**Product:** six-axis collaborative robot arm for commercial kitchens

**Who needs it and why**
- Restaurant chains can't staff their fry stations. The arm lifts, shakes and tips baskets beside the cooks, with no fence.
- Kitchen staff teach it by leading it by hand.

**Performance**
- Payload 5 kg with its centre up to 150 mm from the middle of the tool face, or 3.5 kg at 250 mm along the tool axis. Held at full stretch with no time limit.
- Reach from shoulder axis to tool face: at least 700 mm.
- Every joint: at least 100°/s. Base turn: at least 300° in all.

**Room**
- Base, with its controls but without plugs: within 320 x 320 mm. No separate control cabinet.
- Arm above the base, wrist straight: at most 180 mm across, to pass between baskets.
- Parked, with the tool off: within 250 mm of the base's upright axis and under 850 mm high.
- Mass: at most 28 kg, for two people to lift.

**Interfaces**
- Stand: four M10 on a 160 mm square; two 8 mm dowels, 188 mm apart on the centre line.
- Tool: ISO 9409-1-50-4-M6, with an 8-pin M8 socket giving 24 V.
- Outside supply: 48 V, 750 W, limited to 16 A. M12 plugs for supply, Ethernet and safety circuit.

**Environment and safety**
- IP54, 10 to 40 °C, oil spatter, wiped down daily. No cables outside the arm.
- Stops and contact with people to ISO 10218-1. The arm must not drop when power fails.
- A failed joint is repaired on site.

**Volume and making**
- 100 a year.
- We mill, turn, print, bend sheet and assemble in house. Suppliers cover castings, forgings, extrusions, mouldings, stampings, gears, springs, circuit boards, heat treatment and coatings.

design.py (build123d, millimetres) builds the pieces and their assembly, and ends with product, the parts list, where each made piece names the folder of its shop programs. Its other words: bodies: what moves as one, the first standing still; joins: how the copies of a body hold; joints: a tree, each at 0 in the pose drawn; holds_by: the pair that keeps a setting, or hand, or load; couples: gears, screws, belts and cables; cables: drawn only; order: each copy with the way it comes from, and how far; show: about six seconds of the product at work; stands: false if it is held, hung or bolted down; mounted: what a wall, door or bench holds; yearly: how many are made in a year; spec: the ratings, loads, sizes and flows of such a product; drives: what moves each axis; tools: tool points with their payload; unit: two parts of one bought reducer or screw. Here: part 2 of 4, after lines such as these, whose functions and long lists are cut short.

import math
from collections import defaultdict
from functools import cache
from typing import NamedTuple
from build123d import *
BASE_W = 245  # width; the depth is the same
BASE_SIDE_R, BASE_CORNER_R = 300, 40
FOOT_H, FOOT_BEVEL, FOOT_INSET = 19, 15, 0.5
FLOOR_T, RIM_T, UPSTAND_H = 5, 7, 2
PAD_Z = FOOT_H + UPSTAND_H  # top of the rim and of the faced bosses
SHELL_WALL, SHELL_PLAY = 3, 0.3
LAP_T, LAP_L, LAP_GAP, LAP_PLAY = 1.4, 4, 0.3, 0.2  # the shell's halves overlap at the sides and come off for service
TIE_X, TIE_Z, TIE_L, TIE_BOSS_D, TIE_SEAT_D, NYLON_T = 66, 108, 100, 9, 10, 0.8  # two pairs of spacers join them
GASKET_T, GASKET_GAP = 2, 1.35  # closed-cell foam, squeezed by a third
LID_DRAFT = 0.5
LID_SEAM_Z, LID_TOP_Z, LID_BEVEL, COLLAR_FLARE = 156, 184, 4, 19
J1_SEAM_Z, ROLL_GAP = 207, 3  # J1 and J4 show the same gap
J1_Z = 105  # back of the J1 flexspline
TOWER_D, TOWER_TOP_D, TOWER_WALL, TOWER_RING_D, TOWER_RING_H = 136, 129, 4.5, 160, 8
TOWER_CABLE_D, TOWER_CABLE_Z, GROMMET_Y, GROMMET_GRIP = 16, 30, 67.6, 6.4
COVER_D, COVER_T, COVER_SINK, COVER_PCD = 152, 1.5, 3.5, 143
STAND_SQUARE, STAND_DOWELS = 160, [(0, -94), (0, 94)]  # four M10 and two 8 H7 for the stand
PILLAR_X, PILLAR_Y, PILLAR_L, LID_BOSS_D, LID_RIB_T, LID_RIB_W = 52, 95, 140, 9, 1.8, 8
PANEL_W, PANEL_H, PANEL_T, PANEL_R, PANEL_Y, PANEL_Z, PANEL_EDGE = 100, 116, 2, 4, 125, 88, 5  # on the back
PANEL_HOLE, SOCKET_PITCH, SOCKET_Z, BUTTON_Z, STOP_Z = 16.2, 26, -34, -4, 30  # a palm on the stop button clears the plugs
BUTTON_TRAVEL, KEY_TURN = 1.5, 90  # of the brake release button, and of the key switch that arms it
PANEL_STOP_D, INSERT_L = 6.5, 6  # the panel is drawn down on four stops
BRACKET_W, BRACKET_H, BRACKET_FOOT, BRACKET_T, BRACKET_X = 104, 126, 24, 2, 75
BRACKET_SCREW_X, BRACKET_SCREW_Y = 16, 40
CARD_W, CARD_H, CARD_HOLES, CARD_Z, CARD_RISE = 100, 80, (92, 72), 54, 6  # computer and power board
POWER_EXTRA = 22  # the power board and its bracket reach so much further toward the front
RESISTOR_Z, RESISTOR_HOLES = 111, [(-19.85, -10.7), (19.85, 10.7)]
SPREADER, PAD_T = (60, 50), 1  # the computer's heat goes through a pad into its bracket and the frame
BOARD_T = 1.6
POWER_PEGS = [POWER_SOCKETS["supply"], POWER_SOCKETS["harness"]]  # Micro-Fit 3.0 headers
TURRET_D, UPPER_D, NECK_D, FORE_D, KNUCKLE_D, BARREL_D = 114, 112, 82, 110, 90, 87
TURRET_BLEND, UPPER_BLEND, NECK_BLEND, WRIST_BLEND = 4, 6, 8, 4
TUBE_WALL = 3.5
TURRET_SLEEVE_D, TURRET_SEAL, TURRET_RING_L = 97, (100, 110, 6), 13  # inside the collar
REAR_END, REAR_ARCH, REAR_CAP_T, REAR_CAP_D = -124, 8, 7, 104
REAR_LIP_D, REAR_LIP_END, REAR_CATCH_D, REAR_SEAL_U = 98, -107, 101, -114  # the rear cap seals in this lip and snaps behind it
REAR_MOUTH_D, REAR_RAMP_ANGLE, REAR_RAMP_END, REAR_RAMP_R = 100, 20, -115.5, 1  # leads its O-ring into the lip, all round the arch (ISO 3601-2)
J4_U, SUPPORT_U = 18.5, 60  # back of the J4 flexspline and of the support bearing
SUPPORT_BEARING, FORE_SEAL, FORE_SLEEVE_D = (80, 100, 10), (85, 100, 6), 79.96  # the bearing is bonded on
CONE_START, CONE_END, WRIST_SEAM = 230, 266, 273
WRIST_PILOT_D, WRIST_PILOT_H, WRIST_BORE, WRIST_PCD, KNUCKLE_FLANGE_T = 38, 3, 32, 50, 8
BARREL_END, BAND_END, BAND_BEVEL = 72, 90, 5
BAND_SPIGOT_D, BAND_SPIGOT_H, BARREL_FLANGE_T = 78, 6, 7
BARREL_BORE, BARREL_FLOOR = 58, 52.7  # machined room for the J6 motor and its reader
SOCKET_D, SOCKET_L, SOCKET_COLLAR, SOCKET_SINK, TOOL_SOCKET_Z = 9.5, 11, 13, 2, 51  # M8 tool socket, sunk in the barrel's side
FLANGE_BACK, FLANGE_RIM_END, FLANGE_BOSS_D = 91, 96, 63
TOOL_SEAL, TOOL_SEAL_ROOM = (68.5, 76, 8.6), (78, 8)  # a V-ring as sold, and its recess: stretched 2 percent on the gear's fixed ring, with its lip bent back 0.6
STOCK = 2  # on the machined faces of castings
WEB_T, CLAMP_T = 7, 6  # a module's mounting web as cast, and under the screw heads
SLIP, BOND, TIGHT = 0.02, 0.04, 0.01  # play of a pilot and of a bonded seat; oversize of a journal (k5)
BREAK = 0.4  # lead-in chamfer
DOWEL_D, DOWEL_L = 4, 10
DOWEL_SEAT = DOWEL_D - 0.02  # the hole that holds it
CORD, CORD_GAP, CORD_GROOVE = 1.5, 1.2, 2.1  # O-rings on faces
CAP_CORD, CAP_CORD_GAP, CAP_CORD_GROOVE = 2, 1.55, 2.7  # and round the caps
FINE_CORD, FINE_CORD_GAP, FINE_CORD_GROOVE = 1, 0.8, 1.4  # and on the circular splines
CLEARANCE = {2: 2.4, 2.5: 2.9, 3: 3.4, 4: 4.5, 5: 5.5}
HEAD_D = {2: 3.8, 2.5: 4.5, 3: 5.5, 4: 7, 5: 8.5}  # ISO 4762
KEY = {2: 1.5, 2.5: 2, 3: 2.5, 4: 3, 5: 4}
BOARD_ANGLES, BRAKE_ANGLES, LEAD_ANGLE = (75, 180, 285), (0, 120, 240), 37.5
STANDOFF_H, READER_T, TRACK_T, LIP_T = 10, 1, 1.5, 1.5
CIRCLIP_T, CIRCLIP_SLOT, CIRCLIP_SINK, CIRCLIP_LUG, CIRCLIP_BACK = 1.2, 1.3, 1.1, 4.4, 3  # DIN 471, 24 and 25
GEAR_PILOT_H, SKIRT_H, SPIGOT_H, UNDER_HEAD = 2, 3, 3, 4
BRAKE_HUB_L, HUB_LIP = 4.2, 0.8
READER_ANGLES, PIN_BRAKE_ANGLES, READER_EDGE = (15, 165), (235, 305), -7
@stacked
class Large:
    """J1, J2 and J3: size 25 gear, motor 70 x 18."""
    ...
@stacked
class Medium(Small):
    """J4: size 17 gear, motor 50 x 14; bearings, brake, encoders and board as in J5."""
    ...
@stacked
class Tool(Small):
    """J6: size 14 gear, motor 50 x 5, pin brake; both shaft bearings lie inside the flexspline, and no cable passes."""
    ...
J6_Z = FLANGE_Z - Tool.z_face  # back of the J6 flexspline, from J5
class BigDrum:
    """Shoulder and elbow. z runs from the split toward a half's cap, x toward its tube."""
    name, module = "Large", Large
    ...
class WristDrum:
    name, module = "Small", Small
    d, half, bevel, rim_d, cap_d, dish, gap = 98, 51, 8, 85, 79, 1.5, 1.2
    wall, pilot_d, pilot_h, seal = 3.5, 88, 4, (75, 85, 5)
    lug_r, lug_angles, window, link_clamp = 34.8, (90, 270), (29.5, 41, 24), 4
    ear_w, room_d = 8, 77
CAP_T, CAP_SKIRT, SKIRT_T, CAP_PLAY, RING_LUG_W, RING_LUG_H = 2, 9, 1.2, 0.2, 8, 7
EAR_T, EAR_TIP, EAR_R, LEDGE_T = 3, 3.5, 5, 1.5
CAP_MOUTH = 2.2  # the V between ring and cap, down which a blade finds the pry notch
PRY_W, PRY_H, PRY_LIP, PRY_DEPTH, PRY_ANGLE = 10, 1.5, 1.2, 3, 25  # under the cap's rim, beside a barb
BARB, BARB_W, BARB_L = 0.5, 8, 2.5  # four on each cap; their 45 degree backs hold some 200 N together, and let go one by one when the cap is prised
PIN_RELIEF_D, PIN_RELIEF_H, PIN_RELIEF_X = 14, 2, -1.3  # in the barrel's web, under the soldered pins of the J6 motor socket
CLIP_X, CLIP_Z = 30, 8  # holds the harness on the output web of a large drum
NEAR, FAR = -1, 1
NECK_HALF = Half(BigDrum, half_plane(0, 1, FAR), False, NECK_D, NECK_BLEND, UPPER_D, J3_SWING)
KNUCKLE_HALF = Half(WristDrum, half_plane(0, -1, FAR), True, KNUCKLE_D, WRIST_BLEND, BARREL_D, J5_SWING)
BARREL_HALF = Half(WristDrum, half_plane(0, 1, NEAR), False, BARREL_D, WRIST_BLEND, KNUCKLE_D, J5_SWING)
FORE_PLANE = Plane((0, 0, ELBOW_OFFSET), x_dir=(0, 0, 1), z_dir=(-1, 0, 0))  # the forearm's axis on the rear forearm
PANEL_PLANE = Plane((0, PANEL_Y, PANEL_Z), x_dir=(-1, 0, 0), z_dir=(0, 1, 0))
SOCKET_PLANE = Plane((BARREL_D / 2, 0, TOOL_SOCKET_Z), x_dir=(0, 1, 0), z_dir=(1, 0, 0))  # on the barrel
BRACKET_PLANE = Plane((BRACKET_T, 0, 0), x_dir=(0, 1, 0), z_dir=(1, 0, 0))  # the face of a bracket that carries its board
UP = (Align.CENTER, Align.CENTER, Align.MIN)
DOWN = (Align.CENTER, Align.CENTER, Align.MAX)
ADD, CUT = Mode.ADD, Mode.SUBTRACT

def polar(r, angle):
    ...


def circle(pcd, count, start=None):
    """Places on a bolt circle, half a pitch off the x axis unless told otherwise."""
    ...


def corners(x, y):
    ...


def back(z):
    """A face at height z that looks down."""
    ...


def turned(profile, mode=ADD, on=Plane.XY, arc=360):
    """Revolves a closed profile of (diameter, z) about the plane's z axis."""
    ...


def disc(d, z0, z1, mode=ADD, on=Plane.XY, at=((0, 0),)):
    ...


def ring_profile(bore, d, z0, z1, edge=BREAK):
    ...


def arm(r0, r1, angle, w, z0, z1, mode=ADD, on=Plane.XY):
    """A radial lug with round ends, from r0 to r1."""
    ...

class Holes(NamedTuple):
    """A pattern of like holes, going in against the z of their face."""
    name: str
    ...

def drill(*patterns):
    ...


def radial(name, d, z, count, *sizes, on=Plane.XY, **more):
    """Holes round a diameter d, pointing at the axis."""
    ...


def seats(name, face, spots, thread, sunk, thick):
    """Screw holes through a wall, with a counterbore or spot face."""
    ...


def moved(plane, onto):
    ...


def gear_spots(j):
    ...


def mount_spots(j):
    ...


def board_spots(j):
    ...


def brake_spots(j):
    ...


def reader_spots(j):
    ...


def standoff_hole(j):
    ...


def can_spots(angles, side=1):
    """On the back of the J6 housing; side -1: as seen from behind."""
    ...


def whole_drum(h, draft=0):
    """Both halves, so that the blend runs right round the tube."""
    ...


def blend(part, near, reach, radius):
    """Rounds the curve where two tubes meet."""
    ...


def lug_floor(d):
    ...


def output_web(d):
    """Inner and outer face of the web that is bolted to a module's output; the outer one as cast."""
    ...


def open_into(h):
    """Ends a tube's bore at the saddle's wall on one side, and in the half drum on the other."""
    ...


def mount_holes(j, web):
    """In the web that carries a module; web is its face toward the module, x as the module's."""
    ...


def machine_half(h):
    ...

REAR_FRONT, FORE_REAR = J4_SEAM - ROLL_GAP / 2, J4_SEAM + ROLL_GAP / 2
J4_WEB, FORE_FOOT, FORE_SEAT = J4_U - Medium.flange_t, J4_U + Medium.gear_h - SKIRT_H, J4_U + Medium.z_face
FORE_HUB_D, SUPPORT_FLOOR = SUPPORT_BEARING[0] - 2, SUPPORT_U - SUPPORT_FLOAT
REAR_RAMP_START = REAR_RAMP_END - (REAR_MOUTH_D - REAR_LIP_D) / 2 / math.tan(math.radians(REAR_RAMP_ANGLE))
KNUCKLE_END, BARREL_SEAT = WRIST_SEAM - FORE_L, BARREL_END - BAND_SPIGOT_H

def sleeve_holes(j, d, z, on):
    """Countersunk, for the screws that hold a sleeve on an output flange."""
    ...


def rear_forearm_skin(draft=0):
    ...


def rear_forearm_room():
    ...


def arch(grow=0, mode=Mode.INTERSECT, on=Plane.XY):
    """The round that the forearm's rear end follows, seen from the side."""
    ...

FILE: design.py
def rear_forearm_holes():
    web = moved(Plane.XY.offset(J4_WEB).rotated((0, 0, 180)), FORE_PLANE)
    return [Holes("mount screws", web, mount_spots(Medium), CLEARANCE[Medium.mount_thread], CLAMP_T), Holes("mount dowel", web, [(Medium.mount_pcd / 2, 0)], DOWEL_D, CLAMP_T, "reamed")]


def rear_cap_seat():
    """The lip's bore, behind a wider mouth and a ramp whose edge is rounded."""
    lip, mouth = REAR_LIP_D / 2, REAR_MOUTH_D / 2
    with BuildSketch(Plane.XZ, mode=Mode.PRIVATE) as section:
        Polygon((0, REAR_END - 1), (mouth, REAR_END - 1), (mouth, REAR_RAMP_START), (lip, REAR_RAMP_END), (lip, REAR_LIP_END), (0, REAR_LIP_END), align=None)
        fillet(section.vertices().sort_by_distance((lip, REAR_RAMP_END, 0))[0], REAR_RAMP_R)
    revolve(FORE_PLANE.location * section.sketch, Axis(FORE_PLANE.origin, FORE_PLANE.z_dir), mode=CUT)


def make_rear_forearm():
    seat = SUPPORT_BEARING[1]
    with BuildPart() as link:
        add(rear_forearm_skin())
        add(rear_forearm_room(), mode=CUT)
        machine_half(NECK_HALF)
        with BuildPart(mode=CUT):  # blunts the blend's toe over the saddle
            Box(BigDrum.d, BigDrum.half, BigDrum.d / 2 + NECK_BLEND, align=(Align.CENTER, Align.MAX, Align.MIN))
            disc(NECK_D + NECK_BLEND, 0, BigDrum.d, CUT)
        with BuildPart(mode=CUT):
            disc(FORE_D + 2, REAR_END - 1, REAR_LIP_END, on=FORE_PLANE)
            arch(mode=CUT, on=FORE_PLANE)
        rear_cap_seat()
        disc(REAR_CATCH_D, REAR_LIP_END, REAR_LIP_END + STOCK + 1, CUT, FORE_PLANE)
        turned([(0, SUPPORT_FLOOR), (seat, SUPPORT_FLOOR), (seat, REAR_FRONT - 0.6), (seat + 1.2, REAR_FRONT), (0, REAR_FRONT)], CUT, FORE_PLANE)
        turned([(FORE_D - 2, REAR_FRONT), (FORE_D + 2, REAR_FRONT), (FORE_D + 2, REAR_FRONT - 2)], CUT, FORE_PLANE)
        turned([(0, J4_WEB + 2), (Medium.flange_d + 5, J4_WEB + 2), (Medium.flange_d + 5, J4_WEB), (Medium.can_d + 1.2, J4_WEB), (Medium.can_d, J4_WEB - 0.6), (Medium.can_d, J4_WEB - WEB_T - 1), (0, J4_WEB - WEB_T - 1)], CUT, FORE_PLANE)
        disc(Medium.flange_d, J4_WEB - CLAMP_T - STOCK - 1, J4_WEB - CLAMP_T, CUT, FORE_PLANE)
        drill(*rear_forearm_holes())
    return link.part


def front_forearm_room():
    """Its cored room, from the rear."""
    bore, socket, flange = FORE_D - 2 * TUBE_WALL, Medium.output_d - 2 * STOCK, WRIST_SEAM - CLAMP_T
    return [(socket, FORE_FOOT - STOCK - 3), (socket, FORE_SEAT - STOCK), (socket - 3, FORE_SEAT - STOCK), (socket - 3, FORE_SEAT + 3), (SUPPORT_BEARING[0] - 8, FORE_SEAT + 12),
            (SUPPORT_BEARING[0] - 8, FORE_REAR + 5, 2), (bore, FORE_REAR + 5, 3), (bore, CONE_START - 1), (KNUCKLE_D - 2 * TUBE_WALL, flange - 2), (KNUCKLE_D - 12, flange + 0.5),
            (WRIST_PCD + 12, flange + 0.5), (WRIST_PCD + 8, flange - 1.5), (WRIST_BORE - 3, flange - 1.5), (WRIST_BORE - 3, WRIST_SEAM + WRIST_PILOT_H + STOCK + 3)]


def front_forearm_outside():
    sleeve, tip = FORE_SLEEVE_D, WRIST_SEAM + WRIST_PILOT_H
    return [(WRIST_PILOT_D - SLIP, tip, BREAK), (WRIST_PILOT_D - SLIP, WRIST_SEAM), (KNUCKLE_D, WRIST_SEAM, BREAK), (KNUCKLE_D, CONE_END), (FORE_D, CONE_START), (FORE_D, FORE_REAR, 1),
            (sleeve, FORE_REAR), (sleeve, SUPPORT_U - 1), (FORE_HUB_D, SUPPORT_U - 4), (FORE_HUB_D, FORE_FOOT, 0.6)]


def front_forearm_holes():
    face = Plane.XY.offset(WRIST_SEAM)
    return [Holes("knuckle screws", face, circle(WRIST_PCD, 6), CLEARANCE[4], CLAMP_T), Holes("knuckle dowel", face, [(WRIST_PCD / 2, 0)], DOWEL_SEAT, CLAMP_T, "reamed")]


def front_sleeve_holes():
    return sleeve_holes(Medium, FORE_HUB_D, FORE_SEAT, Plane.XY)


def make_front_forearm():
    room, tip, flange = front_forearm_room(), WRIST_SEAM + WRIST_PILOT_H, WRIST_SEAM - CLAMP_T
    with BuildPart() as link:
        turned([(0, tip), *front_forearm_outside(), (0, FORE_FOOT)])
        turned([(0, room[0][1]), *room, (0, room[-1][1])], CUT)
        turned([(0, FORE_FOOT), (Medium.output_d + 1.2, FORE_FOOT), (Medium.output_d, FORE_FOOT + 0.6), (Medium.output_d, FORE_SEAT), (0, FORE_SEAT)], CUT)
        turned([(0, flange - 3), (WRIST_PCD + 11, flange - 3), (WRIST_PCD + 11, flange), (WRIST_BORE, flange), (WRIST_BORE, tip - 0.8), (WRIST_BORE + 1.6, tip), (0, tip)], CUT)
        drill(*front_forearm_holes(), *front_sleeve_holes())
    return link.part


@cache
def knuckle_skin():
    with BuildPart() as skin:
        disc(KNUCKLE_D, KNUCKLE_END, 0)
        whole_drum(KNUCKLE_HALF)
        blend(skin, Vector(), WristDrum.d, WRIST_BLEND)
    return skin.part


@cache
def knuckle_room():
    bore, hub, flange = KNUCKLE_D - 2 * TUBE_WALL, WRIST_PILOT_D - 2 * STOCK, KNUCKLE_END + KNUCKLE_FLANGE_T
    with BuildPart() as room:
        turned([(0, KNUCKLE_END - STOCK - 3), (hub, KNUCKLE_END - STOCK - 3), (hub, flange), (WRIST_PCD + 10, flange), (WRIST_PCD + 18, flange - 4), (bore, flange - 4, 2), (bore, 0), (0, 0)])
        open_into(KNUCKLE_HALF)
    return room.part


def knuckle_holes():
    face = back(KNUCKLE_END)
    return [Holes("forearm screws", face, circle(WRIST_PCD, 6), 4, KNUCKLE_FLANGE_T, "tapped"), Holes("forearm dowel", face, [(WRIST_PCD / 2, 0)], DOWEL_D, KNUCKLE_FLANGE_T, "reamed")]


def make_wrist_knuckle():
    flange = KNUCKLE_END + KNUCKLE_FLANGE_T
    with BuildPart() as link:
        add(knuckle_skin())
        add(knuckle_room(), mode=CUT)
        machine_half(KNUCKLE_HALF)
        turned([(0, KNUCKLE_END), (WRIST_PILOT_D + 1.2, KNUCKLE_END), (WRIST_PILOT_D, KNUCKLE_END + 0.6), (WRIST_PILOT_D, flange + 1), (0, flange + 1)], CUT)
        turned([(KNUCKLE_D - 2 * BREAK, KNUCKLE_END), (KNUCKLE_D + 2 * BREAK, KNUCKLE_END), (KNUCKLE_D + 2 * BREAK, KNUCKLE_END + 2 * BREAK)], CUT)
        drill(*knuckle_holes())
    return link.part


@cache
def barrel_skin():
    with BuildPart() as skin:
        disc(BARREL_D, 0, BARREL_END)
        whole_drum(BARREL_HALF)
        blend(skin, Vector(), WristDrum.d, WRIST_BLEND)
    return skin.part


@cache
def barrel_room():
    bore, hub, mouth, flange = BARREL_D - 2 * TUBE_WALL, BARREL_BORE - 2 * STOCK, BAND_SPIGOT_D - 2 * STOCK, BARREL_SEAT - BARREL_FLANGE_T
    with BuildPart() as room:
        turned([(0, 0), (bore, 0), (bore, flange, 2), (hub, flange), (hub, BARREL_SEAT + STOCK), (mouth, BARREL_SEAT + STOCK), (mouth, BARREL_END + STOCK + 3), (0, BARREL_END + STOCK + 3)])
        disc(SOCKET_COLLAR + 5, -8, 0, CUT, SOCKET_PLANE)
        open_into(BARREL_HALF)
    return room.part


def barrel_holes():
    return [Holes("gear screws", Plane.XY.offset(BARREL_SEAT), gear_spots(Tool), Tool.thread, BARREL_FLANGE_T, "tapped")]


def socket_holes():
    return [Holes("socket's collar", SOCKET_PLANE, [(0, 0)], SOCKET_COLLAR + 0.5, SOCKET_SINK, "counterbored", False), Holes("tool socket", SOCKET_PLANE.offset(-SOCKET_SINK), [(0, 0)], SOCKET_D, 8 - SOCKET_SINK)]


PIN_RELIEF = moved(Plane((Tool.sockets["motor"][0] + PIN_RELIEF_X, Tool.sockets["motor"][1], output_web(WristDrum)[1])), BARREL_HALF.plane)


def make_wrist_barrel():
    with BuildPart() as link:
        add(barrel_skin())
        add(barrel_room(), mode=CUT)
        machine_half(BARREL_HALF)
        turned([(0, BARREL_SEAT), (BAND_SPIGOT_D, BARREL_SEAT), (BAND_SPIGOT_D, BARREL_END - 0.6), (BAND_SPIGOT_D + 1.2, BARREL_END), (0, BARREL_END)], CUT)
        turned([(0, BARREL_FLOOR), (BARREL_BORE, BARREL_FLOOR), (BARREL_BORE, BARREL_SEAT - BREAK), (BARREL_BORE + 2 * BREAK, BARREL_SEAT), (0, BARREL_SEAT)], CUT)
        disc(PIN_RELIEF_D, -PIN_RELIEF_H, 0, CUT, PIN_RELIEF)
        drill(*barrel_holes(), *socket_holes())
    return link.part


# ---------------------------------------------------------------- rings and caps

def face_seal_d(d):
    """Middle of the O-ring between a ring and its drum."""
    return d.pilot_d + 1.6 + CORD_GROOVE


def cap_seal_z(d):
    return d.half + d.bevel - CAP_MOUTH - 0.8 - CAP_CORD_GROOVE / 2


def cap_ledge(d):
    return d.half + d.bevel - CAP_SKIRT

def drum_ring_profile(d):
    """As turned, with a whole flange where its ears will be."""
    floor, top, seat, bore, tip = lug_floor(d), d.half + d.bevel, d.cap_d + 2 * CAP_PLAY, d.cap_d - 2, 2 * (d.lug_r - EAR_TIP)
    ledge = [(bore, floor + EAR_T), (bore, cap_ledge(d))] if cap_ledge(d) > floor + EAR_T else []
    return [(seat + 2 * CAP_MOUTH, top), (d.rim_d, top), (d.d, d.half + 1), (d.d, d.half, 0.3), (d.pilot_d - 0.1, d.half), (d.pilot_d - 0.1, floor, BREAK),
            (tip, floor), (tip, floor + EAR_T), *ledge, (seat, cap_ledge(d)), (seat, top - CAP_MOUTH)]


def ring_grooves(d):
    """Inside it: what for, diameter, from and to."""
    seal, ledge = cap_seal_z(d), cap_ledge(d)
    grooves = [("the cap's O-ring", d.cap_d + 2 * CAP_CORD_GAP, seal - CAP_CORD_GROOVE / 2, seal + CAP_CORD_GROOVE / 2), ("the cap's barbs", d.cap_d + 2 * (CAP_PLAY + BARB) + 0.6, ledge, ledge + BARB_L)]
    return grooves + [("the harness", d.room_d, lug_floor(d) + EAR_T, ledge - LEDGE_T)] * (d is BigDrum)


def ear_holes(d):
    return Holes("ring screws", back(lug_floor(d)), [polar(d.lug_r, -a) for a in d.lug_angles], CLEARANCE[3], EAR_T)


@cache
def make_drum_ring(d):
    with BuildPart() as ring:
        turned(drum_ring_profile(d))
        for _, across, z0, z1 in ring_grooves(d):
            disc(across, z0, z1, CUT)
        with BuildSketch(Plane.XY.offset(d.half)):  # for the O-ring on the drum
            Circle((face_seal_d(d) + CORD_GROOVE) / 2)
            Circle((face_seal_d(d) - CORD_GROOVE) / 2, mode=CUT)
        extrude(amount=CORD_GAP, mode=CUT)
        with BuildSketch(Plane.XY.offset(lug_floor(d))) as between_ears:
            Circle(d.room_d / 2)
            with Locations(*[Rot(0, 0, a) * Pos(d.lug_r - 2 * EAR_TIP, 0) for a in d.lug_angles]):
                Rectangle(d.d, d.ear_w, align=(Align.MIN, Align.CENTER), mode=CUT)
            fillet([v for v in between_ears.vertices() if abs(math.hypot(v.X, v.Y) - d.room_d / 2) < 0.01 and abs(v.Y) > 0.01], EAR_R)
        extrude(amount=EAR_T, mode=CUT)
        drill(ear_holes(d))
    return ring.part


def barbs(d, catch, way):
    """On a skirt of diameter d that ends BARB_L past the catching edge; way is the direction in which it goes in."""
    tip, arc = d + 2 * (CAP_PLAY + BARB), math.degrees(2 * BARB_W / d)
    section = [(d - 1, -CAP_PLAY - 0.5), (tip, BARB), (tip, BARB + 0.3), (d - 0.6, BARB_L), (d - 1, BARB_L)]
    for angle in range(45, 360, 90):
        turned([(across, catch + way * along) for across, along in section], on=Plane.XY.rotated((0, 0, angle - arc / 2)), arc=arc)


@cache
def make_drum_cap(d):
    r, top = d.cap_d / 2, d.half + d.bevel
    ledge, inside = top - CAP_SKIRT, r - SKIRT_T
    with BuildPart() as cap:
        with BuildSketch(Plane.XZ):
            with BuildLine():
                TangentArc((0, top - d.dish), (inside, top), tangent=(1, 0))
                Polyline((inside, top), (r - 0.5, top), (r, top - 0.5), (r, ledge + 0.8), (r - 0.3, ledge), (inside, ledge), (inside, top - CAP_T))
                TangentArc((0, top - d.dish - CAP_T), (inside, top - CAP_T), tangent=(1, 0))
                Line((0, top - d.dish - CAP_T), (0, top - d.dish))
            make_face()
        revolve(axis=Axis.Z)
        barbs(d.cap_d, ledge + BARB_L, -1)
        lip, mouth, inner = top - PRY_LIP, top - PRY_LIP - PRY_H, d.cap_d - 2 * PRY_DEPTH
        backing = [(inner - 2 * SKIRT_T, lip), (d.cap_d - 1, lip), (d.cap_d - 1, mouth - PRY_DEPTH), (inner - 2 * SKIRT_T, mouth - PRY_DEPTH)]
        notch = [(inner, lip), (d.cap_d + 1, lip), (d.cap_d + 1, mouth + 0.5), (d.cap_d - 3.6, mouth - 1.8), (inner, mouth - 1.8)]
        for section, width, mode in ((backing, PRY_W + 2 * SKIRT_T, ADD), (notch, PRY_W, CUT)):
            arc = math.degrees(width / r)
            turned(section, mode, Plane.XY.rotated((0, 0, PRY_ANGLE - arc / 2)), arc)
    return cap.part


def make_rear_cap():
    spigot, inside, gland, end = REAR_LIP_D - 2 * CAP_PLAY, REAR_LIP_D - 6, REAR_LIP_D - 2 * CAP_CORD_GAP, REAR_LIP_END + BARB_L
    low, high = REAR_SEAL_U - CAP_CORD_GROOVE / 2, REAR_SEAL_U + CAP_CORD_GROOVE / 2
    with BuildPart() as cap:
        disc(REAR_CAP_D, REAR_END - 2 * REAR_CAP_T, end)
        arch(REAR_CAP_T)
        fillet([e for e in cap.edges() if e.geom_type not in (GeomType.LINE, GeomType.CIRCLE)], REAR_CAP_T - 2)
        with BuildPart(mode=CUT):
            turned([(REAR_CAP_D + 2, REAR_END - 1), (spigot, REAR_END - 1), (spigot, low), (gland, low), (gland, high), (spigot, high), (spigot, end - 0.8), (spigot - 0.6, end), (REAR_CAP_D + 2, end)])
            arch()
        with BuildPart(mode=CUT):
            turned([(0, REAR_END - REAR_CAP_T), (inside, REAR_END - REAR_CAP_T), (inside, high + SKIRT_T), (spigot - 2 * SKIRT_T, high + SKIRT_T), (spigot - 2 * SKIRT_T, end), (0, end)])
            arch(REAR_CAP_T - 2.5)
        barbs(spigot, REAR_LIP_END, 1)
        with BuildPart(mode=CUT):  # pry notch, toward the neck
            with Locations((-REAR_LIP_D / 2, 0, REAR_END)):
                Box(2 * PRY_DEPTH, PRY_W, 4 * REAR_ARCH, align=(Align.MAX, Align.CENTER, Align.CENTER))
            arch(PRY_H)
            disc(REAR_CAP_D + 2 * PRY_DEPTH, REAR_LIP_END - 6, end, CUT)
    return cap.part


# ---------------------------------------------------------------- base

def base_arcs(inset=0):
    """The plan as eight arcs (start, middle, end, radius), anticlockwise, drawn in by inset."""
    far, reach = BASE_SIDE_R - BASE_W / 2, BASE_SIDE_R - BASE_CORNER_R
    centre = (math.sqrt(2 * reach ** 2 - far ** 2) - far) / 2
    x, y = polar(BASE_SIDE_R - inset, math.degrees(math.atan2(centre, centre + far)))
    x, diagonal = x - far, centre + (BASE_CORNER_R - inset) / math.sqrt(2)
    quarter = [((x, -y), (BASE_W / 2 - inset, 0), (x, y), BASE_SIDE_R - inset), ((x, y), (diagonal, diagonal), (y, x), BASE_CORNER_R - inset)]
    turns = [(1, 0), (0, 1), (-1, 0), (0, -1)]
    return [(*[(c * u - s * v, s * u + c * v) for u, v in arc[:3]], arc[3]) for c, s in turns for arc in quarter]


def plan(inset, z):
    return Face(Wire([Edge.make_three_point_arc(*[(x, y, z) for x, y in arc[:3]]) for arc in base_arcs(inset)]))


def prism(inset, z0, z1, mode=ADD):
    extrude(plan(inset, z0), z1 - z0, dir=(0, 0, 1), mode=mode)


DECK_Z = J1_Z - Large.flange_t
DECK_PLANE = Plane.XY.offset(DECK_Z).rotated((0, 0, 90))
PILLARS = corners(PILLAR_X, PILLAR_Y)
BRACKET_SCREWS, STAND_BOLTS = corners(BRACKET_X + BRACKET_SCREW_X, BRACKET_SCREW_Y), corners(STAND_SQUARE / 2, STAND_SQUARE / 2)
PANEL_SCREWS = corners(PANEL_W / 2 - PANEL_EDGE, PANEL_H / 2 - PANEL_EDGE)
PILLAR_SCREW_SINK = 11
SHELL_LOW, SHELL_HIGH, LID_LOW, COLLAR_Z = FOOT_H + GASKET_GAP, LID_SEAM_Z - GASKET_GAP / 2, LID_SEAM_Z + GASKET_GAP / 2, J1_SEAM_Z - ROLL_GAP / 2


def tower_room():
    bore, hub = TOWER_D - 2 * TOWER_WALL, Large.can_d - 2 * STOCK
    return [(bore, -STOCK - 3), (bore, FLOOR_T), (TOWER_TOP_D - 2 * TOWER_WALL, DECK_Z - WEB_T, 2), (hub, DECK_Z - WEB_T), (hub, DECK_Z + STOCK + 3)]


def frame_body(stock=0):
    """The foot with its rim, bosses and tower; stock is added where it is faced."""
    rise, top = FOOT_BEVEL + 1, PAD_Z + stock
    with BuildPart() as body:
        loft([plan(rise + stock, -stock), plan(1, FOOT_BEVEL), plan(FOOT_INSET, FOOT_H)], ruled=True)
        if stock:
            loft([plan(FOOT_INSET, FOOT_H), plan(FOOT_INSET + 0.3, top)], ruled=True)
        else:
            prism(SHELL_WALL + SHELL_PLAY, FOOT_H, PAD_Z)
        loft([plan(rise + RIM_T - FLOOR_T, FLOOR_T), plan(RIM_T + 1, FOOT_BEVEL), plan(RIM_T + 0.5, PAD_Z + STOCK + 1)], ruled=True, mode=CUT)
        deck = (TOWER_D - TOWER_TOP_D) / (DECK_Z - FLOOR_T) * stock
        turned([(0, 1), (TOWER_RING_D + 6, 1), (TOWER_RING_D + 6, FLOOR_T - 1), (TOWER_RING_D, TOWER_RING_H), (TOWER_D + 6, TOWER_RING_H), (TOWER_D, TOWER_RING_H + 3), (TOWER_TOP_D - deck, DECK_Z + stock), (0, DECK_Z + stock)])
        for spots, d, z in ((STAND_BOLTS, 20, top), (STAND_DOWELS, 16, top), (PILLARS, 14, top), (BRACKET_SCREWS, 14, top), (circle(COVER_PCD, 4), 10, FOOT_BEVEL)):
            with Locations(*[(x, y, FLOOR_T - 1) for x, y in spots]):
                Cone(d / 2 + 1, d / 2 + 1 - (z - FLOOR_T + 1) / 20, z - FLOOR_T + 1, align=UP)
    return body.part


def frame_holes():
    floor = back(0)
    return [*mount_holes(Large, DECK_PLANE), *seats("pillar screw", floor, PILLARS, 4, PILLAR_SCREW_SINK, PAD_Z),
            Holes("stand bolts", floor, STAND_BOLTS, 10, PAD_Z, "tapped"), Holes("stand dowels", floor, STAND_DOWELS, 8, 10, "reamed", False),
            Holes("cover screws", back(COVER_SINK), circle(COVER_PCD, 4), 3, 6, "tapped", False), Holes("bracket screws", Plane.XY.offset(PAD_Z), BRACKET_SCREWS, 4, 10, "tapped", False)]


def frame_cable_hole():
    return radial("harness", TOWER_D, TOWER_CABLE_Z, 1, TOWER_CABLE_D, TOWER_WALL + 3, on=Plane.XY.rotated((0, 0, 90)))


def make_base_frame():
    room = tower_room()
    with BuildPart() as frame:
        add(frame_body())
        turned([(0, room[0][1]), *room, (0, room[-1][1])], CUT)
        disc(COVER_D + 1, 0, COVER_SINK, CUT)
        turned([(0, DECK_Z), (Large.can_d + 1.2, DECK_Z), (Large.can_d, DECK_Z - 0.6), (Large.can_d, DECK_Z - WEB_T - 1), (0, DECK_Z - WEB_T - 1)], CUT)
        drill(*frame_holes(), *frame_cable_hole())
    return frame.part


def make_bottom_cover():
    with BuildPart() as cover:
        disc(COVER_D, 0, COVER_T)
        disc(CLEARANCE[3], 0, COVER_T, CUT, at=circle(COVER_PCD, 4))
    return cover.part


LAP_X, LAP_FLOOR, SHELL_H = BASE_W / 2 - SHELL_WALL, LAP_L + GASKET_GAP, SHELL_HIGH - SHELL_LOW
FRONT_TIES, REAR_TIES = (Plane((0, side * TIE_L, TIE_Z), x_dir=(1, 0, 0), z_dir=(0, side, 0)) for side in (NEAR, FAR))
TIE_SPOTS, TIE_BOSS_H = [(-TIE_X, 0), (TIE_X, 0)], BASE_W / 2 - TIE_L


def cones(plane, spots, d, length, draft=1, mode=ADD):
    """Drafted bosses or holes that start with diameter d at a plane."""
    with Locations(plane), Locations(*spots):
        Cone(d / 2, d / 2 + length * math.tan(math.radians(draft)), length, align=UP, mode=mode)


def laps(section):
    """A tongue or rebate up both edges of a half shell; section is (from the inner wall, y)."""
    with BuildSketch(Plane.XY.offset(SHELL_LOW)) as outline:
        Polygon(*[(LAP_X + x, y) for x, y in section], align=None)
        mirror(about=Plane.YZ)
    extrude(outline.sketch, SHELL_H, dir=(0, 0, 1))


def panel_prism(grow, sunk):
    with BuildSketch(PANEL_PLANE.offset(-sunk)) as outline:
        RectangleRounded(PANEL_W + 2 * grow, PANEL_H + 2 * grow, PANEL_R)
    extrude(outline.sketch, -3 * SHELL_WALL, taper=-2)


def make_front_shell():
    with BuildPart() as shell:
        prism(0, SHELL_LOW, SHELL_HIGH)
        with BuildPart(mode=CUT):
            prism(SHELL_WALL, SHELL_LOW, SHELL_HIGH)
            cones(FRONT_TIES, TIE_SPOTS, TIE_BOSS_D, TIE_BOSS_H, mode=CUT)
        split(bisect_by=Plane.XZ, keep=Keep.TOP)
        laps([(0, 0), (LAP_T, 0), (LAP_T - 0.05, LAP_L), (0.05, LAP_L)])
        cones(FRONT_TIES, TIE_SPOTS, 4.6, 2 * INSERT_L, -1, CUT)
        disc(5, 0, INSERT_L, CUT, FRONT_TIES, TIE_SPOTS)  # for heat-set inserts
    return shell.part


@cache
def rear_shell_skin():
    with BuildPart() as skin:
        prism(0, SHELL_LOW, SHELL_HIGH)
        panel_prism(0.5, GASKET_GAP)
        disc(PANEL_STOP_D, -GASKET_GAP, 0, ADD, PANEL_PLANE, PANEL_SCREWS)
        split(bisect_by=Plane.XZ.offset(-LAP_GAP), keep=Keep.BOTTOM)
        cones(REAR_TIES.offset(SHELL_WALL), TIE_SPOTS, TIE_SEAT_D, TIE_BOSS_H, mode=CUT)
        disc(4, -INSERT_L - 1, 0, CUT, PANEL_PLANE, PANEL_SCREWS)  # for heat-set inserts
    return skin.part


def make_rear_shell():
    skin, boss = rear_shell_skin(), INSERT_L + 1 + SHELL_WALL
    with BuildPart() as shell:
        add(skin)
        with BuildPart(mode=CUT):
            prism(SHELL_WALL, SHELL_LOW, SHELL_HIGH)
            panel_prism(0.5 - SHELL_WALL, GASKET_GAP + SHELL_WALL)
            cones(PANEL_PLANE.offset(-boss), PANEL_SCREWS, 8, boss, mode=CUT)
            cones(REAR_TIES, TIE_SPOTS, TIE_SEAT_D + 5, TIE_BOSS_H, mode=CUT)
            panel_prism(-2 * PANEL_EDGE, GASKET_GAP)
            laps([(-1, 0), (LAP_T + LAP_PLAY + 0.06, 0), (LAP_T + LAP_PLAY, LAP_FLOOR), (-1, LAP_FLOOR)])
        disc(CLEARANCE[4], 0, SHELL_WALL, CUT, REAR_TIES, TIE_SPOTS)
    return shell.part


def make_seam_gasket():
    with BuildPart() as gasket:
        Box(LAP_T + LAP_PLAY, SHELL_H, GASKET_T, align=UP)
    return gasket.part


def lean(z):
    """How far the draft has drawn the lid's wall in at a height."""
    return (z - LID_LOW) * math.tan(math.radians(LID_DRAFT))


@cache
def lid_skin():
    r, shoulder = TURRET_D / 2, LID_TOP_Z - LID_BEVEL
    with BuildPart() as skin:
        loft([plan(0, LID_LOW), plan(lean(shoulder), shoulder), plan(lean(shoulder) + LID_BEVEL, LID_TOP_Z)], ruled=True)
        fillet(skin.edges().group_by(Axis.Z)[-1], 3)
        with BuildSketch(Plane.XZ):
            with BuildLine():
                flare = RadiusArc((r + COLLAR_FLARE, LID_TOP_Z), (r, LID_TOP_Z + COLLAR_FLARE), COLLAR_FLARE)
                Polyline(flare @ 1, (r, COLLAR_Z - 0.6), (r - 0.6, COLLAR_Z), (0, COLLAR_Z), (0, LID_TOP_Z), flare @ 0)
            make_face()
        revolve(axis=Axis.Z)
        with Locations((0, 0, COLLAR_Z)):
            Cone(TURRET_SEAL[1] / 2 - 0.06, TURRET_SEAL[1] / 2, TURRET_SEAL[2], align=DOWN, mode=CUT)
    return skin.part


def make_base_lid():
    under, bore, seat, foot = LID_TOP_Z - SHELL_WALL, TURRET_SEAL[0] + 3, COLLAR_Z - TURRET_SEAL[2], PAD_Z + PILLAR_L
    wall, edge = SHELL_WALL, BASE_W / 2 - SHELL_WALL
    with BuildPart() as lid:
        add(lid_skin())
        loft([plan(wall, LID_LOW), plan(wall + 0.4, under - 2.5), plan(wall + 3, under)], ruled=True, mode=CUT)
        turned([(0, under), (TURRET_D + 1.6 * COLLAR_FLARE, under), (TURRET_D + 0.4 * COLLAR_FLARE, under + 5), (TURRET_SEAL[1] - 1, under + 14), (bore, seat - 2), (bore, seat), (0, seat)], CUT)
        with Locations(*[(x, y, foot) for x, y in PILLARS]):
            Cone(LID_BOSS_D / 2, LID_BOSS_D / 2 + 0.3, under + 1 - foot, align=UP)
        for angle in range(0, 360, 90):  # ribs that centre the shell
            for z0, z1, tip in ((LID_LOW + 1, under + 0.3, edge + 0.6), (LID_LOW - 4, LID_LOW + 1, edge - SHELL_PLAY)):
                with BuildSketch(Plane.XY.offset(z1).rotated((0, 0, angle))):
                    with Locations((edge - LID_RIB_W, 0)):
                        Rectangle(tip - edge + LID_RIB_W, LID_RIB_T * (1 if z1 > under else 0.7), align=(Align.MIN, Align.CENTER))
                extrude(amount=z0 - z1, taper=0.6)
        with Locations(*[(x, y, foot) for x, y in PILLARS]):
            Cone(2.3, 2.1, under - foot, align=UP, mode=CUT)
            Cylinder(2.5, INSERT_L, align=UP, mode=CUT)  # for heat-set inserts
    return lid.part


@cache
def make_base_gasket():
    """One under the shell and one on top of it."""
    with BuildPart() as gasket:
        prism(FOOT_INSET, 0, GASKET_T)
        prism(SHELL_WALL, 0, GASKET_T, CUT)
    return gasket.part


SOCKETS = [(k * SOCKET_PITCH, SOCKET_Z) for k in (-1, 0, 1)]
KEY_SPOT, RELEASE_SPOT = (-SOCKET_PITCH, BUTTON_Z), (SOCKET_PITCH, BUTTON_Z)
PANEL_HOLES = [*SOCKETS, KEY_SPOT, RELEASE_SPOT, (0, STOP_Z)]


def panel_sheet(thickness, hole):
    with BuildSketch() as blank:
        RectangleRounded(PANEL_W, PANEL_H, PANEL_R)
        with Locations(*PANEL_SCREWS):
            Circle(hole / 2, mode=CUT)
    extrude(blank.sketch, thickness)


def make_connector_panel():
    with BuildPart() as panel:
        panel_sheet(PANEL_T, CLEARANCE[3])
        disc(PANEL_HOLE, 0, PANEL_T, CUT, at=PANEL_HOLES)
    return panel.part


def make_panel_gasket():
    with BuildPart() as gasket:
        panel_sheet(GASKET_T, PANEL_STOP_D + 0.5)
        with BuildSketch():
            RectangleRounded(PANEL_W - 4 * PANEL_EDGE, PANEL_H - 4 * PANEL_EDGE, PANEL_R)
        extrude(amount=GASKET_T, mode=CUT)
    return gasket.part


CARD_SPOTS = corners(CARD_HOLES[0] / 2, CARD_HOLES[1] / 2)
POWER_SPOTS = [(x - POWER_EXTRA * (x < 0), y) for x, y in CARD_SPOTS]
BRACKET_NUTS = [(x, RESISTOR_Z + y) for x, y in RESISTOR_HOLES]
CLINCH_HOLE = 4.2


def clinch_spots(power):
    return [(x, CARD_Z + y) for x, y in (POWER_SPOTS if power else CARD_SPOTS)] + BRACKET_NUTS * power


def make_board_bracket(power=False):
    """For the computer, or for the power board and the braking resistor."""
    t = BRACKET_T
    with BuildPart() as bracket:
        with BuildSketch(Plane.XZ.offset(-BRACKET_W / 2)) as section:
            Polygon((0, 0), (BRACKET_FOOT, 0), (BRACKET_FOOT, t), (t, t), (t, BRACKET_H), (0, BRACKET_H), align=None)
            fillet(section.vertices().sort_by_distance((0, 0, 0))[0], 2 * t)
            fillet([v for v in section.vertices() if abs(v.X - t) + abs(v.Y - t) < 1e-6], t)
        extrude(amount=BRACKET_W + POWER_EXTRA * power)
        disc(CLEARANCE[4], 0, t, CUT, at=[(BRACKET_SCREW_X, side * BRACKET_SCREW_Y) for side in (-1, 1)])
        disc(CLINCH_HOLE, -t, 0, CUT, BRACKET_PLANE, clinch_spots(power))
    return bracket.part


def card_blank(spots, extra=0):
    with BuildSketch() as blank:
        with Locations((-extra / 2, 0)):
            RectangleRounded(CARD_W + extra, CARD_H, 3)
        with Locations(*spots):
            Circle(1.6, mode=CUT)
    extrude(blank.sketch, BOARD_T)


def make_power_board():
    with BuildPart() as board:
        card_blank(POWER_SPOTS, POWER_EXTRA)
        disc(3, 0, BOARD_T, CUT, at=POWER_PEGS)
    return board.part


def motor_pegs(j):
    """Of the wrist boards' Nano-Fit header."""
    x, y = j.sockets["motor"]
    return [] if j is Large else [(x + 2.68, y + side * 2.5) for side in (-1, 1)]


@cache
def make_drive_board(j):
    with BuildPart() as board:
        disc(j.board_d, 0, BOARD_T)
        if j.board_flats:  # for the harness and the ring's lugs
            x, y = j.board_flats
            with Locations((x, 0, 0)):
                Box(j.board_d, 2 * y, BOARD_T, align=(Align.MAX, Align.CENTER, Align.MIN), mode=Mode.INTERSECT)
            disc(1.7, 0, BOARD_T, CUT, at=motor_pegs(j))
        disc(j.board_bore, 0, BOARD_T, CUT)
        arm(j.lead_r, j.board_d, -LEAD_ANGLE, j.lead_d + 0.6, 0, BOARD_T, CUT)
        disc(j.brake_thread + 0.2, 0, BOARD_T, CUT, at=board_spots(j))
    return board.part


# ---------------------------------------------------------------- bought parts

def race(j):
    """Diameter, height and half diagonal of the crossed rollers."""
    return j.spline_d + 1.2, (j.hat_t + j.ring_h) / 2 - 1.5, round(j.gear_d / 30, 1)


@cache
def make_flexspline(j):
    cup, teeth = j.pitch_d - 1.6, j.gear_h - j.spline_h
    with BuildPart() as hat:
        turned([(j.gear_d, j.hat_t), (j.gear_d, 0, BREAK), (j.spline_d - 2, 0), (j.spline_d - 2, j.hat_t - 0.5), (cup, j.hat_t - 0.5, 1), (cup, j.gear_h - 0.5),
                (j.pitch_d, j.gear_h - 0.5), (j.pitch_d, teeth), (cup + 1, teeth - 1), (cup + 1, j.hat_t, 0.7)])  # the fine teeth are drawn smooth
        disc(CLEARANCE[j.thread], 0, j.hat_t, CUT, at=gear_spots(j))
    return hat.part


@cache
def make_output_bearing_outer(j):
    d, z, r = race(j)
    with BuildPart() as ring:
        turned([(d + 0.4, j.ring_h), (j.gear_d, j.ring_h, BREAK), (j.gear_d, j.hat_t), (d + 0.4, j.hat_t), (d + 0.4, z - r + 0.17), (d + 2 * r + 0.06, z), (d + 0.4, z + r - 0.17)])
        disc(CLEARANCE[j.thread], j.hat_t, j.ring_h, CUT, at=gear_spots(j))
    return ring.part


@cache
def make_output_bearing_inner(j):
    """With the rollers, drawn as one ring."""
    (d, z, r), top, bore = race(j), j.gear_h - j.spline_h, j.pitch_d + 2
    with BuildPart() as ring:
        turned([(bore, top), (d - 0.4, top, BREAK), (d - 0.4, z + r + 0.2), (d + 2 * r, z), (d - 0.4, z - r - 0.2), (d - 0.4, j.hat_t + 0.6), (bore, j.hat_t + 0.6)])
        disc(j.thread, top - spline_grip(j), top, CUT, at=circle(j.spline_pcd, j.count))
    return ring.part


def spline_grip(j):
    return j.spline_screw - UNDER_HEAD - j.spline_h + 1.5


def spline_seal(j):
    """The O-ring between the circular spline and its flange."""
    return math.ceil(j.pitch_d + 1.3), FINE_CORD


@cache
def make_circular_spline(j):
    with BuildPart() as ring:
        low, bore, groove = j.gear_h - j.spline_h, j.pitch_d + 0.1, spline_seal(j)[0] + FINE_CORD
        turned([(bore, j.gear_h), (groove - FINE_CORD_GROOVE, j.gear_h), (groove - FINE_CORD_GROOVE, j.gear_h - FINE_CORD_GAP), (groove + FINE_CORD_GROOVE, j.gear_h - FINE_CORD_GAP),
                (groove + FINE_CORD_GROOVE, j.gear_h), (j.spline_d, j.gear_h, BREAK), (j.spline_d, low, BREAK), (bore, low, BREAK)])
        disc(CLEARANCE[j.thread], j.gear_h - j.spline_h, j.gear_h, CUT, at=circle(j.spline_pcd, j.count))
    return ring.part


def flatted_bore(j, z0, z1):
    with BuildSketch(Plane.XY.offset(z0)) as bore:
        Circle(j.nose_d / 2)
        Rectangle(j.nose_d, j.flats, mode=Mode.INTERSECT)
    extrude(bore.sketch, z1 - z0, mode=CUT)
    turned([(0, z0), (j.nose_d + 0.5, z0), (j.nose_d - 0.1, z0 + 0.3), (0, z0 + 0.3)], CUT)
    turned([(0, z1), (j.nose_d + 0.5, z1), (j.nose_d - 0.1, z1 - 0.3), (0, z1 - 0.3)], CUT)


@cache
def make_wave_generator(j):
    low, top, d, balls = j.gear_h - j.spline_h, j.gear_h - 1, j.pitch_d - 1.7, 0.82 * j.pitch_d
    with BuildPart() as cam:
        disc(d, low, top)
        for z in (low, top):  # the gap between the races of its thin bearing
            turned(ring_profile(balls - d / 14, balls + d / 14, z - 1.2, z + 1.2), CUT)
        if j.cam_hub:  # bears on the front bearing's inner ring
            disc(j.shoulder_d, j.z_cam, low)
        flatted_bore(j, j.z_cam, top)
    return cam.part


@cache
def make_stator(j):
    outer, inner, top = j.stator_d - 2 * j.rim, j.gap_d + 2.6, j.z_stack + j.stack
    with BuildPart() as stator:
        turned(ring_profile(j.gap_d, j.stator_d, j.z_stack, top, 0.3))
        turned(ring_profile(inner, outer, j.z_stack - j.coil_h, top + j.coil_h, 0.3 * j.coil_h))
        with Locations((0, 0, j.z_stack - j.coil_h), (0, 0, top + j.coil_h)), PolarLocations((outer + inner) / 4, 18):
            Box((outer - inner) / 2 + 2, 0.9, 1.5 * j.coil_h, mode=CUT)  # between the coils
    return stator.part


@cache
def make_rotor(j):
    d, length = j.gap_d - 1.2, j.stack + 2 * j.overhang
    with BuildPart() as rotor:
        turned(ring_profile(j.rotor_bore, d, j.z_rotor, j.z_rotor + length, 0.3))
        with Locations((0, 0, j.z_rotor)), PolarLocations(d / 2, 20):
            Box((d - j.rotor_bore) / 2, 0.5, length, align=UP, mode=CUT)  # between the magnets
    return rotor.part


def brake_seat(j):
    """Where the heads of the brake's screws bear, sunk in the reader's mount."""
    return j.z_reader + j.brake_thread + 0.5


@cache
def make_brake_body(j):
    """End plate, armature and coil housing with its springs."""
    room, bore, lining = j.brake_pcd - 7, j.nose_d + 7, j.z_back - 1.5
    with BuildPart() as body:
        turned([(bore, j.z_back), (j.brake_d, j.z_back, BREAK), (j.brake_d, j.z_brake, BREAK), (bore, j.z_brake), (bore, lining - 2.1), (room, lining - 2.1), (room, lining), (bore, lining)])
        turned(ring_profile(j.brake_d - 1, j.brake_d + 1, lining - 4.2, lining - 3.6, 0.1), CUT)  # the armature's air gap
        arm(j.lead_r, j.brake_d, LEAD_ANGLE, j.lead_d + 0.6, j.z_brake, j.z_back, CUT)
        disc(CLEARANCE[j.brake_thread], j.z_brake, j.z_back, CUT, at=brake_spots(j))
        disc(j.brake_thread, j.z_brake, j.z_brake + 7.5, CUT, at=board_spots(j))
    return body.part


@cache
def make_brake_disc(j):
    with BuildPart() as rotor:
        disc(j.nose_d + 6, j.z_back - BRAKE_HUB_L, j.z_back)
        disc(j.brake_pcd - 8, j.z_back - 3.55, j.z_back - 1.55)
        flatted_bore(j, j.z_back - BRAKE_HUB_L, j.z_back)
    return rotor.part


PIN_R, PIN_D, PIN_STROKE = -can_spots(PIN_BRAKE_ANGLES)[0][1], 3, 2


def make_pin_brake():
    """A tubular solenoid on its flange."""
    under, spots = Tool.z_reader - READER_T, can_spots(PIN_BRAKE_ANGLES)
    with BuildPart() as solenoid:
        with BuildSketch(Plane.XY.offset(under)):
            with Locations((0, -PIN_R)):
                SlotCenterToCenter(math.dist(*spots), 4.4)
                Circle(6.5)
            with Locations(*spots):
                Circle(CLEARANCE[2] / 2, mode=CUT)
        extrude(amount=READER_T)
        turned([(0, under - 14), (13, under - 14, 0.5), (13, under), (0, under)], on=Plane((0, -PIN_R, 0)))
        with Locations((0, -PIN_R, Tool.z_reader)):
            Hole((PIN_D + SLIP) / 2, READER_T + 11)
    return solenoid.part


def make_brake_pin():
    """Drawn back; without current the solenoid's spring sets it between the wheel's teeth."""
    root, tip = Tool.z_reader - READER_T - 11, Tool.z_brake - 0.5
    with BuildPart() as pin:
        turned([(0, root), (PIN_D, root), (PIN_D, tip, 0.2), (0, tip)], on=Plane((0, -PIN_R, 0)))
    return pin.part


@cache
def make_encoder_ring(bore, d):
    with BuildPart() as ring:
        turned([(bore, TRACK_T, 0.1), (d, TRACK_T, 0.3), (d, 0, 0.3), (bore, 0, 0.1)])
    return ring.part


@cache
def make_encoder_reader(j):
    """A ring board with a reading chip under each of the two encoder rings."""
    under = j.z_reader - READER_T
    with BuildPart() as reader:
        if j is Tool:
            disc(j.can_d, under, j.z_reader)
            split(bisect_by=Plane.XZ.offset(-READER_EDGE), keep=Keep.BOTTOM)
            disc(CLEARANCE[2], under, j.z_reader, CUT, at=can_spots(READER_ANGLES))
        else:
            disc(j.brake_d, under, j.z_reader)
            disc(j.tube_d + 2, under, j.z_reader, CUT)
            arm(j.lead_r, j.brake_d, LEAD_ANGLE, j.lead_d + 0.6, under, j.z_reader, CUT)
            disc(standoff_hole(j), under, j.z_reader, CUT, at=board_spots(j))
            disc(CLEARANCE[2], under, j.z_reader, CUT, at=reader_spots(j))
        for d, z in ((j.track_d, j.z_track), (j.inner_track_d, j.z_tube)):
            with Locations((d / 2 - 2, 0, j.z_reader)):
                Box(3, 5, z - j.z_reader - 0.4, align=UP)
    return reader.part


RACE = 1  # how far the balls reach into the inner ring, on the diameter

@cache
def make_bearing_inner(size):
    bore, d, w = size
    land = bore + 0.32 * (d - bore)
    with BuildPart() as ring:
        turned([(bore, w, 0.3), (land, w), (land, 0.7 * w), (land - RACE, w / 2), (land, 0.3 * w), (land, 0), (bore, 0, 0.3)])
    return ring.part


@cache
def make_bearing_outer(size):
    """With balls and seals."""
    bore, d, w = size
    gap, land = bore + 0.32 * (d - bore) + 0.1, d - 0.32 * (d - bore)
    with BuildPart() as ring:
        turned([(land, w), (d, w, 0.3), (d, 0, 0.3), (land, 0), (land, 0.2), (gap, 0.2), (gap, 0.3 * w), (gap - RACE, w / 2), (gap, 0.7 * w), (gap, w - 0.2), (land, w - 0.2)])
    return ring.part


@cache
def make_wave_washer(bore, d, t, height):
    """As fitted."""
    def wave(r):
        return Edge.make_spline([(*polar(r, a), (height - t) / 2 * (1 + math.cos(math.radians(3 * a)))) for a in range(0, 360, 10)], periodic=True)

    with BuildPart() as washer:
        extrude(Face.make_surface_from_curves(wave(bore / 2), wave(d / 2)), t, dir=(0, 0, 1))
    return washer.part


@cache
def make_circlip(shaft):
    inner, gap, lug_w, eye = (shaft - CIRCLIP_SINK) / 2, 4.2, 4, 2
    across = (gap + lug_w) / 2
    down = math.sqrt((inner + CIRCLIP_LUG - eye) ** 2 - across ** 2)
    with BuildPart() as ring:
        with BuildSketch():
            with Locations((0, 0.2 * CIRCLIP_BACK)):
                Circle(inner + 0.8 * CIRCLIP_BACK)
            with Locations((-across, -0.6 * inner), (across, -0.6 * inner)):
                Rectangle(lug_w, shaft, align=(Align.CENTER, Align.MAX))
            Circle(inner + CIRCLIP_LUG, mode=Mode.INTERSECT)
            Circle(inner, mode=CUT)
            Rectangle(gap, shaft, align=(Align.CENTER, Align.MAX), mode=CUT)
            with Locations((-across, -down), (across, -down)):
                Circle(eye / 2, mode=CUT)
        extrude(amount=CIRCLIP_T)
    return ring.part


@cache
def make_lip_seal(size):
    shaft, d, w = size
    section = [(0.9, 0), (1, 0.1), (1, 0.9), (0.9, 1), (0.72, 1), (0.72, 0.28), (0.36, 0.28), (0.3, 0.45), (0.36, 0.9), (0.2, 0.95), (0, 0.72), (0.16, 0.28), (0.2, 0)]
    with BuildPart() as seal:
        turned([(shaft + a * (d - shaft), b * w) for a, b in section])
    return seal.part


def make_face_seal():
    """A V-ring, drawn free: its body grips the gear's fixed ring and is backed by the band, and its lip presses on the back of the tool flange."""
    bore, d, w = TOOL_SEAL
    body = Tool.ring_h - (FLANGE_BACK - J6_Z - TOOL_SEAL_ROOM[1])
    with BuildPart() as seal:
        turned([(bore, 0), (d, 0, 0.3), (d, body - 0.3), (d - 3.2, body - 0.3), (d, w - 0.4), (d - 0.8, w), (d - 4.4, body), (bore, body)])
    return seal.part


@cache
def make_cable_sleeve(j):
    top = j.z_face + SPIGOT_H + 2 if j is Medium else j.z_head + j.tube_head
    with BuildPart() as sleeve:
        turned(ring_profile(j.tube_bore - 1, j.tube_bore - BOND, j.z_tube, top, 0.15))
    return sleeve.part


def make_grommet():
    bore, lip = TOWER_CABLE_D - 4, TOWER_CABLE_D + 3
    with BuildPart() as grommet:
        turned([(bore, 2, 0.6), (lip, 2, 0.8), (lip, 0), (TOWER_CABLE_D, 0), (TOWER_CABLE_D, -GROMMET_GRIP), (lip, -GROMMET_GRIP), (TOWER_CABLE_D - 1, -GROMMET_GRIP - 2), (bore, -GROMMET_GRIP - 2, 0.6)])
    return grommet.part


@cache
def make_o_ring(bore, cord):
    with BuildPart() as ring:
        Torus((bore + cord) / 2, cord / 2)
    return ring.part


@cache
def make_cable_clip():
    """Two fingers on an adhesive foot; the cable runs along x."""
    bore = Large.harness_d + 0.2
    with BuildPart() as clip:
        with BuildSketch(Plane.YZ):
            Rectangle(4, CLIP_Z, align=(Align.CENTER, Align.MIN))
            with Locations((0, CLIP_Z)):
                Circle(bore / 2 + 1)
                Circle(bore / 2, mode=CUT)
                Rectangle(bore - 2.5, bore, align=(Align.CENTER, Align.MIN), mode=CUT)
        extrude(amount=4, both=True)
        Box(14, 20, 1.5, align=UP)
    return clip.part


def hexagon(flats, z0, z1, mode=ADD):
    with BuildSketch(Plane.XY.offset(z0)) as outline:
        RegularPolygon(flats / 2, 6, major_radius=False)
    extrude(outline.sketch, z1 - z0, mode=mode)


@cache
def make_screw(standard, m, length):
    head, key, top = {"ISO4762": ([(HEAD_D[m], 0), (HEAD_D[m], m, m / 10), (0, m)], KEY[m], m),
                      "ISO7380": ([(1.9 * m, 0), (1.9 * m, m / 12), (1.55 * m, 0.33 * m), (0.9 * m, 0.55 * m), (0, 0.55 * m)], KEY[m] - 0.5, 0.55 * m),
                      "ISO10642": ([(2.24 * m, 0), (0, 0)], KEY[m] - (0.5 if m < 5 else 1), 0)}[standard]
    with BuildPart() as screw:
        turned([(0, -length), (m, -length, 0.12 * m), (m, -0.62 * m if standard == "ISO10642" else 0), *head])
        hexagon(key, top - (0.55 if standard == "ISO4762" else 0.35) * m, top, CUT)
    return screw.part


@cache
def make_dowel():
    with BuildPart() as pin:
        turned([(0, 0), (DOWEL_D, 0, BREAK), (DOWEL_D, DOWEL_L, BREAK), (0, DOWEL_L)])
    return pin.part


@cache
def make_standoff(m):
    with BuildPart() as standoff:
        hexagon(m + 2.5, 0, STANDOFF_H)
        disc(m, -6, 0)
        disc(m, 1, STANDOFF_H, CUT)
    return standoff.part


@cache
def make_long_spacer(length):
    with BuildPart() as spacer:
        hexagon(7, 0, length)
        disc(4, length, length + 6)
        disc(4, 0, 10, CUT)
    return spacer.part


@cache
def make_sealing_washer():
    with BuildPart() as washer:
        disc(9, 0, NYLON_T)
        disc(4.3, 0, NYLON_T, CUT)
    return washer.part


@cache
def make_insert(m):
    with BuildPart() as insert:
        disc(m + 1, -INSERT_L, 0)
        disc(m, -INSERT_L, 0, CUT)
    return insert.part


def make_clinch_standoff():
    with BuildPart() as standoff:
        disc(CLINCH_HOLE, 0, CARD_RISE + BRACKET_T)
        disc(3, 0, CARD_RISE + BRACKET_T, CUT)
    return standoff.part


def make_clinch_nut():
    with BuildPart() as nut:
        disc(6.35, 0, 1.5)
        disc(CLINCH_HOLE, -0.9, 0)
        disc(3, -0.9, 1.5, CUT)
    return nut.part


def make_computer():
    with BuildPart() as computer:
        card_blank(CARD_SPOTS)
        with Locations((-8, 4, BOARD_T)):
            Box(64, 46, 7, align=UP)
        Box(*SPREADER, CARD_RISE - PAD_T, align=DOWN)  # heat spreader on the processor
        with Locations((-CARD_W / 2 + 10.5, -24, BOARD_T)):
            Box(21, 14, 13, align=UP)  # Ethernet
        with Locations((CARD_W / 2 - 6, 0, BOARD_T)):
            Box(10, 18, 8, align=UP)  # supply and bus
    return computer.part


def make_thermal_pad():
    with BuildPart() as pad:
        Box(*SPREADER, PAD_T, align=UP)
    return pad.part


def make_braking_resistor():
    with BuildPart() as resistor:
        Box(50, 14, 15, align=UP)
        Box(50, 29, 2, align=UP)
        with Locations((0, 0, 15)):
            Box(18, 8, 4, align=UP)  # thermal switch
        with Locations(Pos(0, 0, 8) * Rot(0, 90, 0)):
            Cylinder(1.2, 70)  # terminals
        disc(3.2, 0, 2, CUT, at=RESISTOR_HOLES)
    return resistor.part


@cache
def make_panel_socket(pins):
    """M12, fitted from behind the panel."""
    with BuildPart() as socket:
        turned([(12, 10), (16, 10, BREAK), (16, 0), (20, 0), (20, -3), (16, -3), (16, -9), (0, -9), (0, 9.5), (8.4, 9.5), (8.4, 1), (12, 1)])
        disc(1.1, 2, 9.5, CUT, at=circle(5.2, pins))
        disc(1.2, -13, -9, at=circle(5.5, pins))
    return socket.part


def make_socket_nut():
    with BuildPart() as nut:
        hexagon(19, PANEL_T, PANEL_T + 3)
        disc(16, PANEL_T, PANEL_T + 3, CUT)
    return nut.part


def make_tool_socket():
    with BuildPart() as socket:
        turned([(8, 1.5), (SOCKET_COLLAR, 1.5, 0.3), (SOCKET_COLLAR, 0), (SOCKET_D - BOND, 0), (SOCKET_D - BOND, -SOCKET_L, 0.3), (0, -SOCKET_L), (0, 1), (5.5, 1), (5.5, -6), (8, -6)])
        disc(0.7, -5, 1, CUT, at=[(0, 0), *circle(3.4, 7)])
    return socket.part


def make_stop_body():
    with BuildPart() as body:
        turned([(13.4, 5), (20, 5, 1), (20, 0), (16, 0), (16, -9.5), (0, -9.5), (0, 0), (13.4, 0)])
    return body.part


def make_stop_head():
    with BuildPart() as head:
        disc(30, 13, 27)
        fillet(head.edges().group_by(Axis.Z)[-1], 7)
        fillet(head.edges().group_by(Axis.Z)[0], 1.5)
        disc(13.2, 4.2, 13)
    return head.part


@cache
def make_button_body():
    with BuildPart() as body:
        turned([(12.2, 2), (18, 2, 0.8), (18, 0), (16, 0), (16, -16), (0, -16), (0, -4), (12.2, -4)])
        with Locations((0, 0, -16)), GridLocations(0, 4, 1, 3):
            Box(2.8, 0.5, 6, align=DOWN)  # tabs
    return body.part


@cache
def make_button_head():
    with BuildPart() as head:
        turned([(0, 2), (12.1, 2, 0.3), (12.1, BUTTON_TRAVEL - 4), (0, BUTTON_TRAVEL - 4)])
    return head.part


def make_key_body():
    with BuildPart() as body:
        turned([(12.2, 4), (18, 4, 0.8), (18, 0), (16, 0), (16, -16), (0, -16), (0, -10), (12.2, -10)])
        with Locations((0, 0, -16)), GridLocations(6, 4, 2, 3):
            Box(2.8, 0.5, 6, align=DOWN)  # tabs
    return body.part


def make_key_barrel():
    """At RUN, with the key drawn."""
    with BuildPart() as barrel:
        turned([(0, 4), (12.1, 4, 0.3), (12.1, -10), (0, -10)])
        with Locations((0, 0, 4)):
            Box(1.6, 7, 12, align=DOWN, mode=CUT)
    return barrel.part


@cache
def make_stop_nut():
    with BuildPart() as nut:
        turned(ring_profile(16, 20, -PANEL_T - 4, -PANEL_T, 0.3))
    return nut.part
